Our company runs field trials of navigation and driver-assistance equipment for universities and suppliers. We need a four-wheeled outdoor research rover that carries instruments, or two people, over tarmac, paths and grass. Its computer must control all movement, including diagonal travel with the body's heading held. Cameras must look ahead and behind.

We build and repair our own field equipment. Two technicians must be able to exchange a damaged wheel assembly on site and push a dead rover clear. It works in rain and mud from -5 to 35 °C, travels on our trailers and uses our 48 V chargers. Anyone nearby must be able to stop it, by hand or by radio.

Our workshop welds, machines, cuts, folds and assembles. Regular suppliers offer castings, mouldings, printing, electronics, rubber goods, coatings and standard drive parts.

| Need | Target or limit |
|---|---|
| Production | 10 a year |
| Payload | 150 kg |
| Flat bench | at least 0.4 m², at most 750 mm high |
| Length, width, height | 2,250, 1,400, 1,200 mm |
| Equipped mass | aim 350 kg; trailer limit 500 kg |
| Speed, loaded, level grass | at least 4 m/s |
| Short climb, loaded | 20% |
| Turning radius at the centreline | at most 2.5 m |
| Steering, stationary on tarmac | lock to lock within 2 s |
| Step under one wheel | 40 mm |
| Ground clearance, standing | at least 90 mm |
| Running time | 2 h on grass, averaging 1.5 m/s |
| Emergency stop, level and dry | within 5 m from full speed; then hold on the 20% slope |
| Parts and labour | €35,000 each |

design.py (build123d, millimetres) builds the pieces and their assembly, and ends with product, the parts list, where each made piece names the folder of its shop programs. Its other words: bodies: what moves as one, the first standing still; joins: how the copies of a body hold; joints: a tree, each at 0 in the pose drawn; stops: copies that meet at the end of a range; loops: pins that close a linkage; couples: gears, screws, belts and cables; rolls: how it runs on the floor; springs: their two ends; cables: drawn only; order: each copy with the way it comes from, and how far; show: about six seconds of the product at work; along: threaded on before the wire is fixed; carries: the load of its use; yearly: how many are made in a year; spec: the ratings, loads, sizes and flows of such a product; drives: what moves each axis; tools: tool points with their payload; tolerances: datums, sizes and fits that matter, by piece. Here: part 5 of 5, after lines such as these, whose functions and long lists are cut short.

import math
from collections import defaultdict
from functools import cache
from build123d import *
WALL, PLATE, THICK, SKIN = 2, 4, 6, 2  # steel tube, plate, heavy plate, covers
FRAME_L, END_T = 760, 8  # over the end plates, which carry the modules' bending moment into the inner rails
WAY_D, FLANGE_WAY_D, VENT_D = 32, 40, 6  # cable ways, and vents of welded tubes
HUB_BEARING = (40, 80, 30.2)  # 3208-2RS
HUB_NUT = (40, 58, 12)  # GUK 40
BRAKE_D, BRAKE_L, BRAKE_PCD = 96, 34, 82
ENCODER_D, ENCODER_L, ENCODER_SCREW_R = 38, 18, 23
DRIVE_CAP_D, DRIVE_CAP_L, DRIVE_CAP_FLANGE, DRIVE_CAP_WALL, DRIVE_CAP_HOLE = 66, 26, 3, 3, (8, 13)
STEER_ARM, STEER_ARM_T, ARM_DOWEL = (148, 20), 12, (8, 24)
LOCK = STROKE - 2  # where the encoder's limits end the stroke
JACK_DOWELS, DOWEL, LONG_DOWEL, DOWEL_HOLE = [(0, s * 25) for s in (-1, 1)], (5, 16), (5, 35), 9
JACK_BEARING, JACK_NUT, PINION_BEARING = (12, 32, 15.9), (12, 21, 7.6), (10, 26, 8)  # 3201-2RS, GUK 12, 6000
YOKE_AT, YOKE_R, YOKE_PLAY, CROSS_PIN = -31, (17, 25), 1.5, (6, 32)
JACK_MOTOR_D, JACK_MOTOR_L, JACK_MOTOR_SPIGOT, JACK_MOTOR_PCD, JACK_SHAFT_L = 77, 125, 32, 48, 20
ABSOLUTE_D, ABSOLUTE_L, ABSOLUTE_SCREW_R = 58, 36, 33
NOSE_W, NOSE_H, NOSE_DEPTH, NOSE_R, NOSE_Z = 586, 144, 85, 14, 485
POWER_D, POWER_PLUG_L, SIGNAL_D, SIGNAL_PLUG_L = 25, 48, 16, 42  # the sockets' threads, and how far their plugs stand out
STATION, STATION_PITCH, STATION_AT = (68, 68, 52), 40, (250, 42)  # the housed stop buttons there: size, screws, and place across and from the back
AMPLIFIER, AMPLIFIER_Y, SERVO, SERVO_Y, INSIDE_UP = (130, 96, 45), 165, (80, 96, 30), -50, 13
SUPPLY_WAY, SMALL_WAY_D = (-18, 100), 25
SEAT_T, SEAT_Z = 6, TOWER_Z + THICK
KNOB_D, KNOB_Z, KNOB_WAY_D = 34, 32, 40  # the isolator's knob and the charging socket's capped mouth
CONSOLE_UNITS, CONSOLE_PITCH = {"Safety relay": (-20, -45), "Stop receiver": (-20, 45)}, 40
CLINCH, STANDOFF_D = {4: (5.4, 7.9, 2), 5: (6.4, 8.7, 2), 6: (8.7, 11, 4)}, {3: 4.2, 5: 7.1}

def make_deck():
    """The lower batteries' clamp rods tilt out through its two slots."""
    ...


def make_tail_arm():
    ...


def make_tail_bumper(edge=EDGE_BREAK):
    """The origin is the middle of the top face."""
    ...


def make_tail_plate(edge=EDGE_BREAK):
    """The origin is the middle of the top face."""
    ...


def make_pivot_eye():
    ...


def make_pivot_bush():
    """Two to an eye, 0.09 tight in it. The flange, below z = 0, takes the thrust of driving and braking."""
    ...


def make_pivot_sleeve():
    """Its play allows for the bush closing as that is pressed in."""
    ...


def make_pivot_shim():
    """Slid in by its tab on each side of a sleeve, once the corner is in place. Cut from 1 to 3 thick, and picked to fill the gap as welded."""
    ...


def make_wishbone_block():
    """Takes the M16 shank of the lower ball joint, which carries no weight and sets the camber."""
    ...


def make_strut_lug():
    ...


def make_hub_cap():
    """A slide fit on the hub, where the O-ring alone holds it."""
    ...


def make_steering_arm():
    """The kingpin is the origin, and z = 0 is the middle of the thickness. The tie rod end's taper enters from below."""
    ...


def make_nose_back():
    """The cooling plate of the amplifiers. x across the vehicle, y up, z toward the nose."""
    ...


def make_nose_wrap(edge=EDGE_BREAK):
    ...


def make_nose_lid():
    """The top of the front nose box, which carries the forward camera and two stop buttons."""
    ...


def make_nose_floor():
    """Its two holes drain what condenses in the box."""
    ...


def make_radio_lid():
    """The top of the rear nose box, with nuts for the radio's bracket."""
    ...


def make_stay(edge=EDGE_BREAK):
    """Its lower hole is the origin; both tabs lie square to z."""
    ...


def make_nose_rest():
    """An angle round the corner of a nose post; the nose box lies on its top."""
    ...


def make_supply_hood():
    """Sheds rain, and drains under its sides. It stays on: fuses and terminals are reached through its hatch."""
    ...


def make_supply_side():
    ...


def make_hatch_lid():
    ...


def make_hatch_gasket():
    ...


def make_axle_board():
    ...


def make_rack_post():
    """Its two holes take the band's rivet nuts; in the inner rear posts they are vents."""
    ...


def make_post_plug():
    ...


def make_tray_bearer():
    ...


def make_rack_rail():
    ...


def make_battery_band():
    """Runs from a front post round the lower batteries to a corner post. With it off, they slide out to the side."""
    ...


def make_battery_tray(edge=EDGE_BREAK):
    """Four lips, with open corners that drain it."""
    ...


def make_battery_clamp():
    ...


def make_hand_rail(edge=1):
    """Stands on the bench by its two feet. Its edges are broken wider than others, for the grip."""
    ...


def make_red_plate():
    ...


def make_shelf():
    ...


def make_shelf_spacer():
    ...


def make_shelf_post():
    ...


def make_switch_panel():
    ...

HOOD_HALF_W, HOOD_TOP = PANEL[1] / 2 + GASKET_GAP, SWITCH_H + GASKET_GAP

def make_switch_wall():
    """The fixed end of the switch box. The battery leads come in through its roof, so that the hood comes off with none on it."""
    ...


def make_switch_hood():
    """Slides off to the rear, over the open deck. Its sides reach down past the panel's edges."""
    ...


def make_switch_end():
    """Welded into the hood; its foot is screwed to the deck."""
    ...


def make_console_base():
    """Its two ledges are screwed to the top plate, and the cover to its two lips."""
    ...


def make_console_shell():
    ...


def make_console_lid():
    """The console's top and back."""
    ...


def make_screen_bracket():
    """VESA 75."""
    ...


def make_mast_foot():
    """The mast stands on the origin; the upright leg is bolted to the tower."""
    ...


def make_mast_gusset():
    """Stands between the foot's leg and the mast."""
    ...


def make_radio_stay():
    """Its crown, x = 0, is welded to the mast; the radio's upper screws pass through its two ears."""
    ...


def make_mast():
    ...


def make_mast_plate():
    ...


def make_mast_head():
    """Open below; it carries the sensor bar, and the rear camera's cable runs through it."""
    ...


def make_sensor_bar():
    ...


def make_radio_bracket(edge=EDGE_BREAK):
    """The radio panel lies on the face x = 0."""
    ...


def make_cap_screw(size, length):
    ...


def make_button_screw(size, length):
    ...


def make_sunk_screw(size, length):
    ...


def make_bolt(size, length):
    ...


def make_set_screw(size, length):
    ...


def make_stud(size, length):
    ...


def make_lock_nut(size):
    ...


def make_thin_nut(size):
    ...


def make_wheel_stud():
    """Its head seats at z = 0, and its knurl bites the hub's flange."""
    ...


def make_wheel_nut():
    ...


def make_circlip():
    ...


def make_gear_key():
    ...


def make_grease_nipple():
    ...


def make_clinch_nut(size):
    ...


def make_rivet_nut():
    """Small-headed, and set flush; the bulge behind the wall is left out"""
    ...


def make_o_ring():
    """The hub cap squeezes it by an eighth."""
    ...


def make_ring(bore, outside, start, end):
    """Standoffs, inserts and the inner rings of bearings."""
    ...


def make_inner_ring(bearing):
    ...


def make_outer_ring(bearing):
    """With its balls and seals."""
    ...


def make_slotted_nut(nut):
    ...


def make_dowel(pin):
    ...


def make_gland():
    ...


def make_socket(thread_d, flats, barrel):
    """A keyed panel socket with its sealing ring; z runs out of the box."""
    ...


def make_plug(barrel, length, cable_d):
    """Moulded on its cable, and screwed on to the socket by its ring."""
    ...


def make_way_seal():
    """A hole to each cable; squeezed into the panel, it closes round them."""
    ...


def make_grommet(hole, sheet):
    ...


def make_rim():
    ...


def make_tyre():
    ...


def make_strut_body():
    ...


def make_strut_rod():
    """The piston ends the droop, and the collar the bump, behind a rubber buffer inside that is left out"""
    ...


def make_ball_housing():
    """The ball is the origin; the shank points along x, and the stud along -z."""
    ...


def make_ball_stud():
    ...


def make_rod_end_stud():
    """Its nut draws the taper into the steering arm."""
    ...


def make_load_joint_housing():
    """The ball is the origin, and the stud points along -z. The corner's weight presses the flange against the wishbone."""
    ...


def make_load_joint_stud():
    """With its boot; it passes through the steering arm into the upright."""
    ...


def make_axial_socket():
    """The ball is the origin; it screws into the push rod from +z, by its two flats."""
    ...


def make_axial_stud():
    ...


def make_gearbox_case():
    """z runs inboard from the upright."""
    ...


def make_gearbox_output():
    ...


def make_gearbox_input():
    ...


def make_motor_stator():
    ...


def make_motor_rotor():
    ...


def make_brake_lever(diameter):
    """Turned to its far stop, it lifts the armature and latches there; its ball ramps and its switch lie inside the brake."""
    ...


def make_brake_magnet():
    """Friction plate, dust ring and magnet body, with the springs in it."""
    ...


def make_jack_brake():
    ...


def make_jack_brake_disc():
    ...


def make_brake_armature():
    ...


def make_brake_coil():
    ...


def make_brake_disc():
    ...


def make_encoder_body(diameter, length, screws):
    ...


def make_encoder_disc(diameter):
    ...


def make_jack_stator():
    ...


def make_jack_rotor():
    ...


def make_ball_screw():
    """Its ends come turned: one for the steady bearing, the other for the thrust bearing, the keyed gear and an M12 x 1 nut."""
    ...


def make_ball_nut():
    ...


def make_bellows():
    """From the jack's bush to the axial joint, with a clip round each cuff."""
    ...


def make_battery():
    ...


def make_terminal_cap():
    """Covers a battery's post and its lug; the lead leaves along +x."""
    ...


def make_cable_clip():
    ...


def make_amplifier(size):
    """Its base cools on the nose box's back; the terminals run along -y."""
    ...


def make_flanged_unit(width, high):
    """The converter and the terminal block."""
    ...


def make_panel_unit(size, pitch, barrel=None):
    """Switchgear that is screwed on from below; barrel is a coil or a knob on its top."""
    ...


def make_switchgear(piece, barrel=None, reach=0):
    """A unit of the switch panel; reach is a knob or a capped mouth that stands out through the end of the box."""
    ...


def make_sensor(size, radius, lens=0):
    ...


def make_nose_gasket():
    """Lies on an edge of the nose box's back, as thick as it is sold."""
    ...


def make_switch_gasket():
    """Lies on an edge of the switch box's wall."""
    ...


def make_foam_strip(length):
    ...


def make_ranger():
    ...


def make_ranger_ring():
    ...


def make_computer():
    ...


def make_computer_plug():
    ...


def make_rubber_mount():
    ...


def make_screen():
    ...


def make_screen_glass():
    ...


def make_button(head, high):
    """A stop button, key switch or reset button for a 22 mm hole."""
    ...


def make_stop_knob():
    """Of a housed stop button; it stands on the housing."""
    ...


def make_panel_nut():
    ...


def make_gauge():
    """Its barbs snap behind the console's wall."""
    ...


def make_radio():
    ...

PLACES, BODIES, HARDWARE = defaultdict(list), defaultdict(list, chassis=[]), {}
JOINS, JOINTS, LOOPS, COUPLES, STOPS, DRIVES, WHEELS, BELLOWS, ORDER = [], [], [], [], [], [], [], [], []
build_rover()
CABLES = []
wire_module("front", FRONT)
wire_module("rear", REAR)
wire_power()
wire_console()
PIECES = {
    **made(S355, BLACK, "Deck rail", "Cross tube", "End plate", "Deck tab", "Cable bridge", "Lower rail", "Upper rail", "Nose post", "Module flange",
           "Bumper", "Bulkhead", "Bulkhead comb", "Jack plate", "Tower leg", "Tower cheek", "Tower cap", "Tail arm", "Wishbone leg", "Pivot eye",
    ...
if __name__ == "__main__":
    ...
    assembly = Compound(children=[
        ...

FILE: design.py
        *[at * make_pivot_eye() for at in PLACES["Pivot eye"]],  # Pivot eye
        *[at * make_strut_lug() for at in PLACES["Strut lug"]],  # Strut lug
        *[at * make_pivot_bush() for at in PLACES["Pivot bush"]],  # Pivot bush
        *[at * make_pivot_sleeve() for at in PLACES["Pivot sleeve"]],  # Pivot sleeve
        *[at * make_wishbone_block() for at in PLACES["Wishbone block"]],  # Wishbone block
        *[at * make_pivot_shim() for at in PLACES["Pivot shim"]],  # Pivot shim
        *[at * make_steering_arm() for at in PLACES["Steering arm"]],  # Steering arm
        *[at * make_supply_hood() for at in PLACES["Supply hood"]],  # Supply hood
        *[at * make_supply_side() for at in PLACES["Supply side"]],  # Supply side
        *[at * make_hatch_gasket() for at in PLACES["Hatch gasket"]],  # Hatch gasket
        *[at * make_hatch_lid() for at in PLACES["Hatch lid"]],  # Hatch lid
        *[at * make_nose_back() for at in PLACES["Nose back"]],  # Nose back
        *[at * make_axle_board() for at in PLACES["Axle board"]],  # Axle board
        *[at * make_nose_wrap() for at in PLACES["Nose wrap"]],  # Nose wrap
        *[at * make_nose_floor() for at in PLACES["Nose floor"]],  # Nose floor
        *[at * make_nose_lid() for at in PLACES["Nose lid"]],  # Nose lid
        *[at * make_stay() for at in PLACES["Stay"]],  # Stay
        *[at * make_nose_rest() for at in PLACES["Nose rest"]],  # Nose rest
        *[at * make_tail_arm() for at in PLACES["Tail arm"]],  # Tail arm
        *[at * make_tail_bumper() for at in PLACES["Tail bumper"]],  # Tail bumper
        *[at * make_radio_lid() for at in PLACES["Radio lid"]],  # Radio lid
        *[at * make_deck() for at in PLACES["Deck"]],  # Deck
        *[at * make_switch_panel() for at in PLACES["Switch panel"]],  # Switch panel
        *[at * make_switch_wall() for at in PLACES["Switch wall"]],  # Switch wall
        *[at * make_switch_hood() for at in PLACES["Switch hood"]],  # Switch hood
        *[at * make_switch_end() for at in PLACES["Switch end"]],  # Switch end
        *[at * make_battery_clamp() for at in PLACES["Battery clamp"]],  # Battery clamp
        *[at * make_rack_post() for at in PLACES["Rack post"]],  # Rack post
        *[at * make_post_plug() for at in PLACES["Post plug"]],  # Post plug
        *[at * make_battery_tray() for at in PLACES["Battery tray"]],  # Battery tray
        *[at * make_tray_bearer() for at in PLACES["Tray bearer"]],  # Tray bearer
        *[at * make_rack_rail() for at in PLACES["Rack rail"]],  # Rack rail
        *[at * make_battery_band() for at in PLACES["Battery band"]],  # Battery band
        *[at * make_shelf() for at in PLACES["Shelf"]],  # Shelf
        *[at * make_shelf_post() for at in PLACES["Shelf post"]],  # Shelf post
        *[at * make_shelf_spacer() for at in PLACES["Shelf spacer"]],  # Shelf spacer
        *[at * make_console_base() for at in PLACES["Console base"]],  # Console base
        *[at * make_console_shell() for at in PLACES["Console shell"]],  # Console shell
        *[at * make_console_lid() for at in PLACES["Console lid"]],  # Console lid
        *[at * make_screen_bracket() for at in PLACES["Screen bracket"]],  # Screen bracket
        *[at * make_mast() for at in PLACES["Mast"]],  # Mast
        *[at * make_mast_foot() for at in PLACES["Mast foot"]],  # Mast foot
        *[at * make_mast_gusset() for at in PLACES["Mast gusset"]],  # Mast gusset
        *[at * make_radio_stay() for at in PLACES["Radio stay"]],  # Radio stay
        *[at * make_mast_plate() for at in PLACES["Mast plate"]],  # Mast plate
        *[at * make_mast_head() for at in PLACES["Mast head"]],  # Mast head
        *[at * make_sensor_bar() for at in PLACES["Sensor bar"]],  # Sensor bar
        *[at * make_radio_bracket() for at in PLACES["Radio bracket"]],  # Radio bracket
        *[at * make_tail_plate() for at in PLACES["Tail plate"]],  # Tail plate
        *[at * make_red_plate() for at in PLACES["Red plate"]],  # Red plate
        *[at * make_hand_rail() for at in PLACES["Hand rail"]],  # Hand rail
        *[at * make_hub_cap() for at in PLACES["Hub cap"]],  # Hub cap
        *[at * make_grommet(WAY_D, PLATE) for at in PLACES["Large grommet"]],  # Large grommet
        *[at * make_grommet(WAY_D, END_T) for at in PLACES["Flange grommet"]],  # Flange grommet
        *[at * make_dowel(CROSS_PIN) for at in PLACES["Cross pin"]],  # Cross pin
        *[at * make_ball_screw() for at in PLACES["Ball screw"]],  # Ball screw
        *[at * make_ball_nut() for at in PLACES["Ball nut"]],  # Ball nut
        *[at * make_jack_stator() for at in PLACES["Jack stator"]],  # Jack stator
        *[at * make_jack_rotor() for at in PLACES["Jack rotor"]],  # Jack rotor
        *[at * make_jack_brake() for at in PLACES["Jack brake"]],  # Jack brake
        *[at * make_jack_brake_disc() for at in PLACES["Jack brake disc"]],  # Jack brake disc
        *[at * make_brake_lever(JACK_MOTOR_D) for at in PLACES["Jack brake lever"]],  # Jack brake lever
        *[at * make_encoder_body(ABSOLUTE_D, ABSOLUTE_L, ABSOLUTE_SCREW_R) for at in PLACES["Steering encoder"]],  # Steering encoder
        *[at * make_encoder_disc(ABSOLUTE_D) for at in PLACES["Steering encoder disc"]],  # Steering encoder disc
        *[at * make_outer_ring(JACK_BEARING) for at in PLACES["Thrust bearing outer"]],  # Thrust bearing outer
        *[at * make_inner_ring(JACK_BEARING) for at in PLACES["Thrust bearing inner"]],  # Thrust bearing inner
        *[at * make_outer_ring(PINION_BEARING) for at in PLACES["Steady bearing outer"]],  # Steady bearing outer
        *[at * make_inner_ring(PINION_BEARING) for at in PLACES["Steady bearing inner"]],  # Steady bearing inner
        *[at * make_grease_nipple() for at in PLACES["Grease nipple"]],  # Grease nipple
        *[at * make_dowel(LONG_DOWEL) for at in PLACES["Long dowel"]],  # Long dowel
        *[at * make_dowel(DOWEL) for at in PLACES["Dowel"]],  # Dowel
        *[at * make_gear_key() for at in PLACES["Gear key"]],  # Gear key
        *[at * make_slotted_nut(JACK_NUT) for at in PLACES["Gear nut"]],  # Gear nut
        *[at * make_axial_socket() for at in PLACES["Axial joint socket"]],  # Axial joint socket
        *[at * make_axial_stud() for at in PLACES["Axial joint stud"]],  # Axial joint stud
        *[at * make_bellows() for at in PLACES["Bellows"]],  # Bellows
        *[at * make_ball_housing() for at in PLACES["Rod end housing"]],  # Rod end housing
        *[at * make_rod_end_stud() for at in PLACES["Rod end stud"]],  # Rod end stud
        *[at * make_outer_ring(HUB_BEARING) for at in PLACES["Hub bearing outer"]],  # Hub bearing outer
        *[at * make_inner_ring(HUB_BEARING) for at in PLACES["Hub bearing inner"]],  # Hub bearing inner
        *[at * make_wheel_stud() for at in PLACES["Wheel stud"]],  # Wheel stud
        *[at * make_slotted_nut(HUB_NUT) for at in PLACES["Hub nut"]],  # Hub nut
        *[at * make_gearbox_case() for at in PLACES["Gearbox case"]],  # Gearbox case
        *[at * make_gearbox_output() for at in PLACES["Gearbox output"]],  # Gearbox output
        *[at * make_gearbox_input() for at in PLACES["Gearbox input"]],  # Gearbox input
        *[at * make_motor_stator() for at in PLACES["Motor stator"]],  # Motor stator
        *[at * make_motor_rotor() for at in PLACES["Motor rotor"]],  # Motor rotor
        *[at * make_brake_magnet() for at in PLACES["Brake magnet"]],  # Brake magnet
        *[at * make_brake_armature() for at in PLACES["Brake armature"]],  # Brake armature
        *[at * make_brake_coil() for at in PLACES["Brake coil"]],  # Brake coil
        *[at * make_brake_disc() for at in PLACES["Brake disc"]],  # Brake disc
        *[at * make_brake_lever(BRAKE_D) for at in PLACES["Brake lever"]],  # Brake lever
        *[at * make_encoder_body(ENCODER_D, ENCODER_L, ENCODER_SCREW_R) for at in PLACES["Wheel encoder"]],  # Wheel encoder
        *[at * make_encoder_disc(ENCODER_D) for at in PLACES["Wheel encoder disc"]],  # Wheel encoder disc
        *[at * make_grommet(DRIVE_CAP_HOLE[0], DRIVE_CAP_WALL) for at in PLACES["Cap grommet"]],  # Cap grommet
        *[at * make_dowel(ARM_DOWEL) for at in PLACES["Arm dowel"]],  # Arm dowel
        *[at * make_load_joint_housing() for at in PLACES["Load joint housing"]],  # Load joint housing
        *[at * make_load_joint_stud() for at in PLACES["Load joint stud"]],  # Load joint stud
        *[at * make_circlip() for at in PLACES["Circlip"]],  # Circlip
        *[at * make_ball_housing() for at in PLACES["Ball joint housing"]],  # Ball joint housing
        *[at * make_ball_stud() for at in PLACES["Ball joint stud"]],  # Ball joint stud
        *[at * make_strut_body() for at in PLACES["Strut body"]],  # Strut body
        *[at * make_strut_rod() for at in PLACES["Strut rod"]],  # Strut rod
        *[at * make_flanged_unit(66, 42) for at in PLACES["Converter"]],  # Converter
        *[at * make_flanged_unit(50, 42) for at in PLACES["Terminal block"]],  # Terminal block
        *[at * make_grommet(WAY_D, SKIN) for at in PLACES["Hood grommet"]],  # Hood grommet
        *[at * make_amplifier(AMPLIFIER) for at in PLACES["Wheel amplifier"]],  # Wheel amplifier
        *[at * make_amplifier(SERVO) for at in PLACES["Steering amplifier"]],  # Steering amplifier
        *[at * make_socket(POWER_D, 27, 23) for at in PLACES["Power socket"]],  # Power socket
        *[at * make_socket(SIGNAL_D, 19, 12) for at in PLACES["Signal socket"]],  # Signal socket
        *[at * make_nose_gasket() for at in PLACES["Nose gasket"]],  # Nose gasket
        *[at * make_foam_strip(NOSE_H - 2 * SKIN) for at in PLACES["Nose strip"]],  # Nose strip
        *[at * make_plug(23, POWER_PLUG_L, 12) for at in PLACES["Power plug"]],  # Power plug
        *[at * make_plug(12, SIGNAL_PLUG_L, 7) for at in PLACES["Signal plug"]],  # Signal plug
        *[at * make_ranger() for at in PLACES["Ranger"]],  # Ranger
        *[at * make_ranger_ring() for at in PLACES["Ranger ring"]],  # Ranger ring
        *[at * make_rivet_nut() for at in PLACES["Rivet nut"]],  # Rivet nut
        *[at * make_way_seal() for at in PLACES["Way seal"]],  # Way seal
        *[at * make_switchgear("Fuse block") for at in PLACES["Fuse block"]],  # Fuse block
        *[at * make_switchgear("Negative bar") for at in PLACES["Negative bar"]],  # Negative bar
        *[at * make_switchgear("Feed fuses") for at in PLACES["Feed fuses"]],  # Feed fuses
        *[at * make_switchgear("Contactor", barrel=(52, 44)) for at in PLACES["Contactor"]],  # Contactor
        *[at * make_switchgear("Precharge relay") for at in PLACES["Precharge relay"]],  # Precharge relay
        *[at * make_switchgear("Precharge resistor") for at in PLACES["Precharge resistor"]],  # Precharge resistor
        *[at * make_switchgear("Isolator", reach=30) for at in PLACES["Isolator"]],  # Isolator
        *[at * make_switchgear("Charging socket", reach=22) for at in PLACES["Charging socket"]],  # Charging socket
        *[at * make_switch_gasket() for at in PLACES["Switch gasket"]],  # Switch gasket
        *[at * make_foam_strip(2 * HOOD_HALF_W - 2 * SKIN) for at in PLACES["Switch strip"]],  # Switch strip
        *[at * make_grommet(KNOB_WAY_D, SKIN) for at in PLACES["Knob grommet"]],  # Knob grommet
        *[at * make_battery() for at in PLACES["Battery"]],  # Battery
        *[at * make_terminal_cap() for at in PLACES["Terminal cap"]],  # Terminal cap
        *[at * make_cable_clip() for at in PLACES["Cable clip"]],  # Cable clip
        *[at * make_rubber_mount() for at in PLACES["Rubber mount"]],  # Rubber mount
        *[at * make_computer() for at in PLACES["Computer"]],  # Computer
        *[at * make_computer_plug() for at in PLACES["Computer plug"]],  # Computer plug
        *[at * make_grommet(SMALL_WAY_D, PLATE) for at in PLACES["Base grommet"]],  # Base grommet
        *[at * make_panel_unit((80, 45, 96), CONSOLE_PITCH) for at in PLACES["Safety relay"]],  # Safety relay
        *[at * make_panel_unit((80, 56, 70), CONSOLE_PITCH) for at in PLACES["Stop receiver"]],  # Stop receiver
        *[at * make_grommet(SMALL_WAY_D, SKIN) for at in PLACES["Small grommet"]],  # Small grommet
        *[at * make_gauge() for at in PLACES["Charge gauge"]],  # Charge gauge
        *[at * make_button(32, 32) for at in PLACES["Stop button"]],  # Stop button
        *[at * make_panel_unit(STATION, STATION_PITCH) for at in PLACES["Stop housing"]],  # Stop housing
        *[at * make_stop_knob() for at in PLACES["Stop knob"]],  # Stop knob
        *[at * make_panel_nut() for at in PLACES["Panel nut"]],  # Panel nut
        *[at * make_button(20, 14) for at in PLACES["Key switch"]],  # Key switch
        *[at * make_button(22, 10) for at in PLACES["Reset button"]],  # Reset button
        *[at * make_screen() for at in PLACES["Screen"]],  # Screen
        *[at * make_screen_glass() for at in PLACES["Screen glass"]],  # Screen glass
        *[at * make_sensor((32, 32, 34), 3, 12) for at in PLACES["Camera"]],  # Camera
        *[at * make_sensor((60, 50, 18), 24) for at in PLACES["Antenna"]],  # Antenna
        *[at * make_sensor((56, 48, 36), 4) for at in PLACES["Inertial unit"]],  # Inertial unit
        *[at * make_radio() for at in PLACES["Radio"]],  # Radio
        *[at * make_o_ring() for at in PLACES["O-ring"]],  # O-ring
        *[at * make_rim() for at in PLACES["Rim"]],  # Rim
        *[at * make_tyre() for at in PLACES["Tyre"]],  # Tyre
        *[at * make_wheel_nut() for at in PLACES["Wheel nut"]],  # Wheel nut
        *[at * make_cap_screw(5, 20) for at in PLACES["Cap screw M5x20"]],  # Cap screw M5x20
        *[at * make_set_screw(4, 4) for at in PLACES["Set screw M4x4"]],  # Set screw M4x4
        *[at * make_cap_screw(4, 30) for at in PLACES["Cap screw M4x30"]],  # Cap screw M4x30
        *[at * make_cap_screw(3, 6) for at in PLACES["Cap screw M3x6"]],  # Cap screw M3x6
        *[at * make_sunk_screw(5, 12) for at in PLACES["Sunk screw M5x12"]],  # Sunk screw M5x12
        *[at * make_cap_screw(5, 25) for at in PLACES["Cap screw M5x25"]],  # Cap screw M5x25
        *[at * make_cap_screw(5, 30) for at in PLACES["Cap screw M5x30"]],  # Cap screw M5x30
        *[at * make_cap_screw(5, 70) for at in PLACES["Cap screw M5x70"]],  # Cap screw M5x70
        *[at * make_cap_screw(5, 50) for at in PLACES["Cap screw M5x50"]],  # Cap screw M5x50
        *[at * make_thin_nut(16) for at in PLACES["Thin nut M16"]],  # Thin nut M16
        *[at * make_cap_screw(8, 20) for at in PLACES["Cap screw M8x20"]],  # Cap screw M8x20
        *[at * make_cap_screw(8, 25) for at in PLACES["Cap screw M8x25"]],  # Cap screw M8x25
        *[at * make_cap_screw(6, 150) for at in PLACES["Cap screw M6x150"]],  # Cap screw M6x150
        *[at * make_cap_screw(5, 45) for at in PLACES["Cap screw M5x45"]],  # Cap screw M5x45
        *[at * make_lock_nut(10) for at in PLACES["Lock nut M10"]],  # Lock nut M10
        *[at * make_bolt(10, 70) for at in PLACES["Bolt M10x70"]],  # Bolt M10x70
        *[at * make_lock_nut(16) for at in PLACES["Lock nut M16"]],  # Lock nut M16
        *[at * make_bolt(10, 55) for at in PLACES["Bolt M10x55"]],  # Bolt M10x55
        *[at * make_button_screw(4, 8) for at in PLACES["Button screw M4x8"]],  # Button screw M4x8
        *[at * make_clinch_nut(4) for at in PLACES["Clinch nut M4"]],  # Clinch nut M4
        *[at * make_button_screw(4, 10) for at in PLACES["Button screw M4x10"]],  # Button screw M4x10
        *[at * make_ring(3, STANDOFF_D[3], 0, 12) for at in PLACES["Standoff M3x12"]],  # Standoff M3x12
        *[at * make_button_screw(5, 12) for at in PLACES["Button screw M5x12"]],  # Button screw M5x12
        *[at * make_button_screw(4, 12) for at in PLACES["Button screw M4x12"]],  # Button screw M4x12
        *[at * make_bolt(10, 20) for at in PLACES["Bolt M10x20"]],  # Bolt M10x20
        *[at * make_clinch_nut(5) for at in PLACES["Clinch nut M5"]],  # Clinch nut M5
        *[at * make_button_screw(6, 20) for at in PLACES["Button screw M6x20"]],  # Button screw M6x20
        *[at * make_lock_nut(6) for at in PLACES["Lock nut M6"]],  # Lock nut M6
        *[at * make_sunk_screw(5, 16) for at in PLACES["Sunk screw M5x16"]],  # Sunk screw M5x16
        *[at * make_cap_screw(6, 20) for at in PLACES["Cap screw M6x20"]],  # Cap screw M6x20
        *[at * make_gland() for at in PLACES["Gland M16"]],  # Gland M16
        *[at * make_button_screw(5, 10) for at in PLACES["Button screw M5x10"]],  # Button screw M5x10
        *[at * make_stud(6, 220) for at in PLACES["Clamp rod M6x220"]],  # Clamp rod M6x220
        *[at * make_clinch_nut(6) for at in PLACES["Clinch nut M6"]],  # Clinch nut M6
        *[at * make_cap_screw(6, 16) for at in PLACES["Cap screw M6x16"]],  # Cap screw M6x16
        *[at * make_cap_screw(4, 55) for at in PLACES["Cap screw M4x55"]],  # Cap screw M4x55
        *[at * make_button_screw(6, 12) for at in PLACES["Button screw M6x12"]],  # Button screw M6x12
        *[at * make_ring(4, 5, -8, 0) for at in PLACES["Insert M4x8"]],  # Insert M4x8
        *[at * make_cap_screw(4, 16) for at in PLACES["Cap screw M4x16"]],  # Cap screw M4x16
        *[at * make_cap_screw(4, 12) for at in PLACES["Cap screw M4x12"]],  # Cap screw M4x12
        *[at * make_ring(5, STANDOFF_D[5], 0, 26) for at in PLACES["Standoff M5x26"]],  # Standoff M5x26
        *[at * make_sunk_screw(6, 16) for at in PLACES["Sunk screw M6x16"]],  # Sunk screw M6x16
    ])

STEERING = ("front steering", "rear steering")

product = {
    "name": "Four-wheel-drive, double-steered outdoor research rover",
    "yearly": 10,
    "pieces": PIECES,
    "bodies": dict(BODIES),
    "joins": JOINS,
    "joints": JOINTS,
    "stops": STOPS,
    "loops": LOOPS,
    "couples": COUPLES,
    "drives": DRIVES,
    # Both dowels of a steering arm carry the steering torque in shear, so both keep a full round seat: the arm is screwed to its
    # upright, the two holes are reamed through both, and they stay a pair.
    "tolerances": {"together": [["Upright", "Steering arm"], ["Upright", "Opposite steering arm"]]},
    "rolls": {"along": [-1, 0, 0], "wheels": WHEELS},
    "springs": BELLOWS,  # the steering bellows stretch and fold, but carry no load
    "cables": CABLES,
    "order": ORDER,
    "tools": [{"on": "Red plate-1", "at": [-380, 0, SEAT_Z + SEAT_T], "payload_kg": 150}],
    "carries": [{"on": ["Red plate-1"], "newtons": 1500}],
    "show": [
        {"move": {"roll": 700}, "seconds": 1.5},
        {"move": {STEERING[0]: LOCK, STEERING[1]: LOCK}, "seconds": 1},
        {"move": {STEERING[0]: -LOCK, STEERING[1]: LOCK}, "seconds": 1.2},
        {"move": {STEERING[0]: 0, STEERING[1]: 0}, "seconds": 0.8},
        {"move": {"roll": 0}, "seconds": 1.5},
    ],
    "spec": {"grams": 350000, "volts": 48},
}
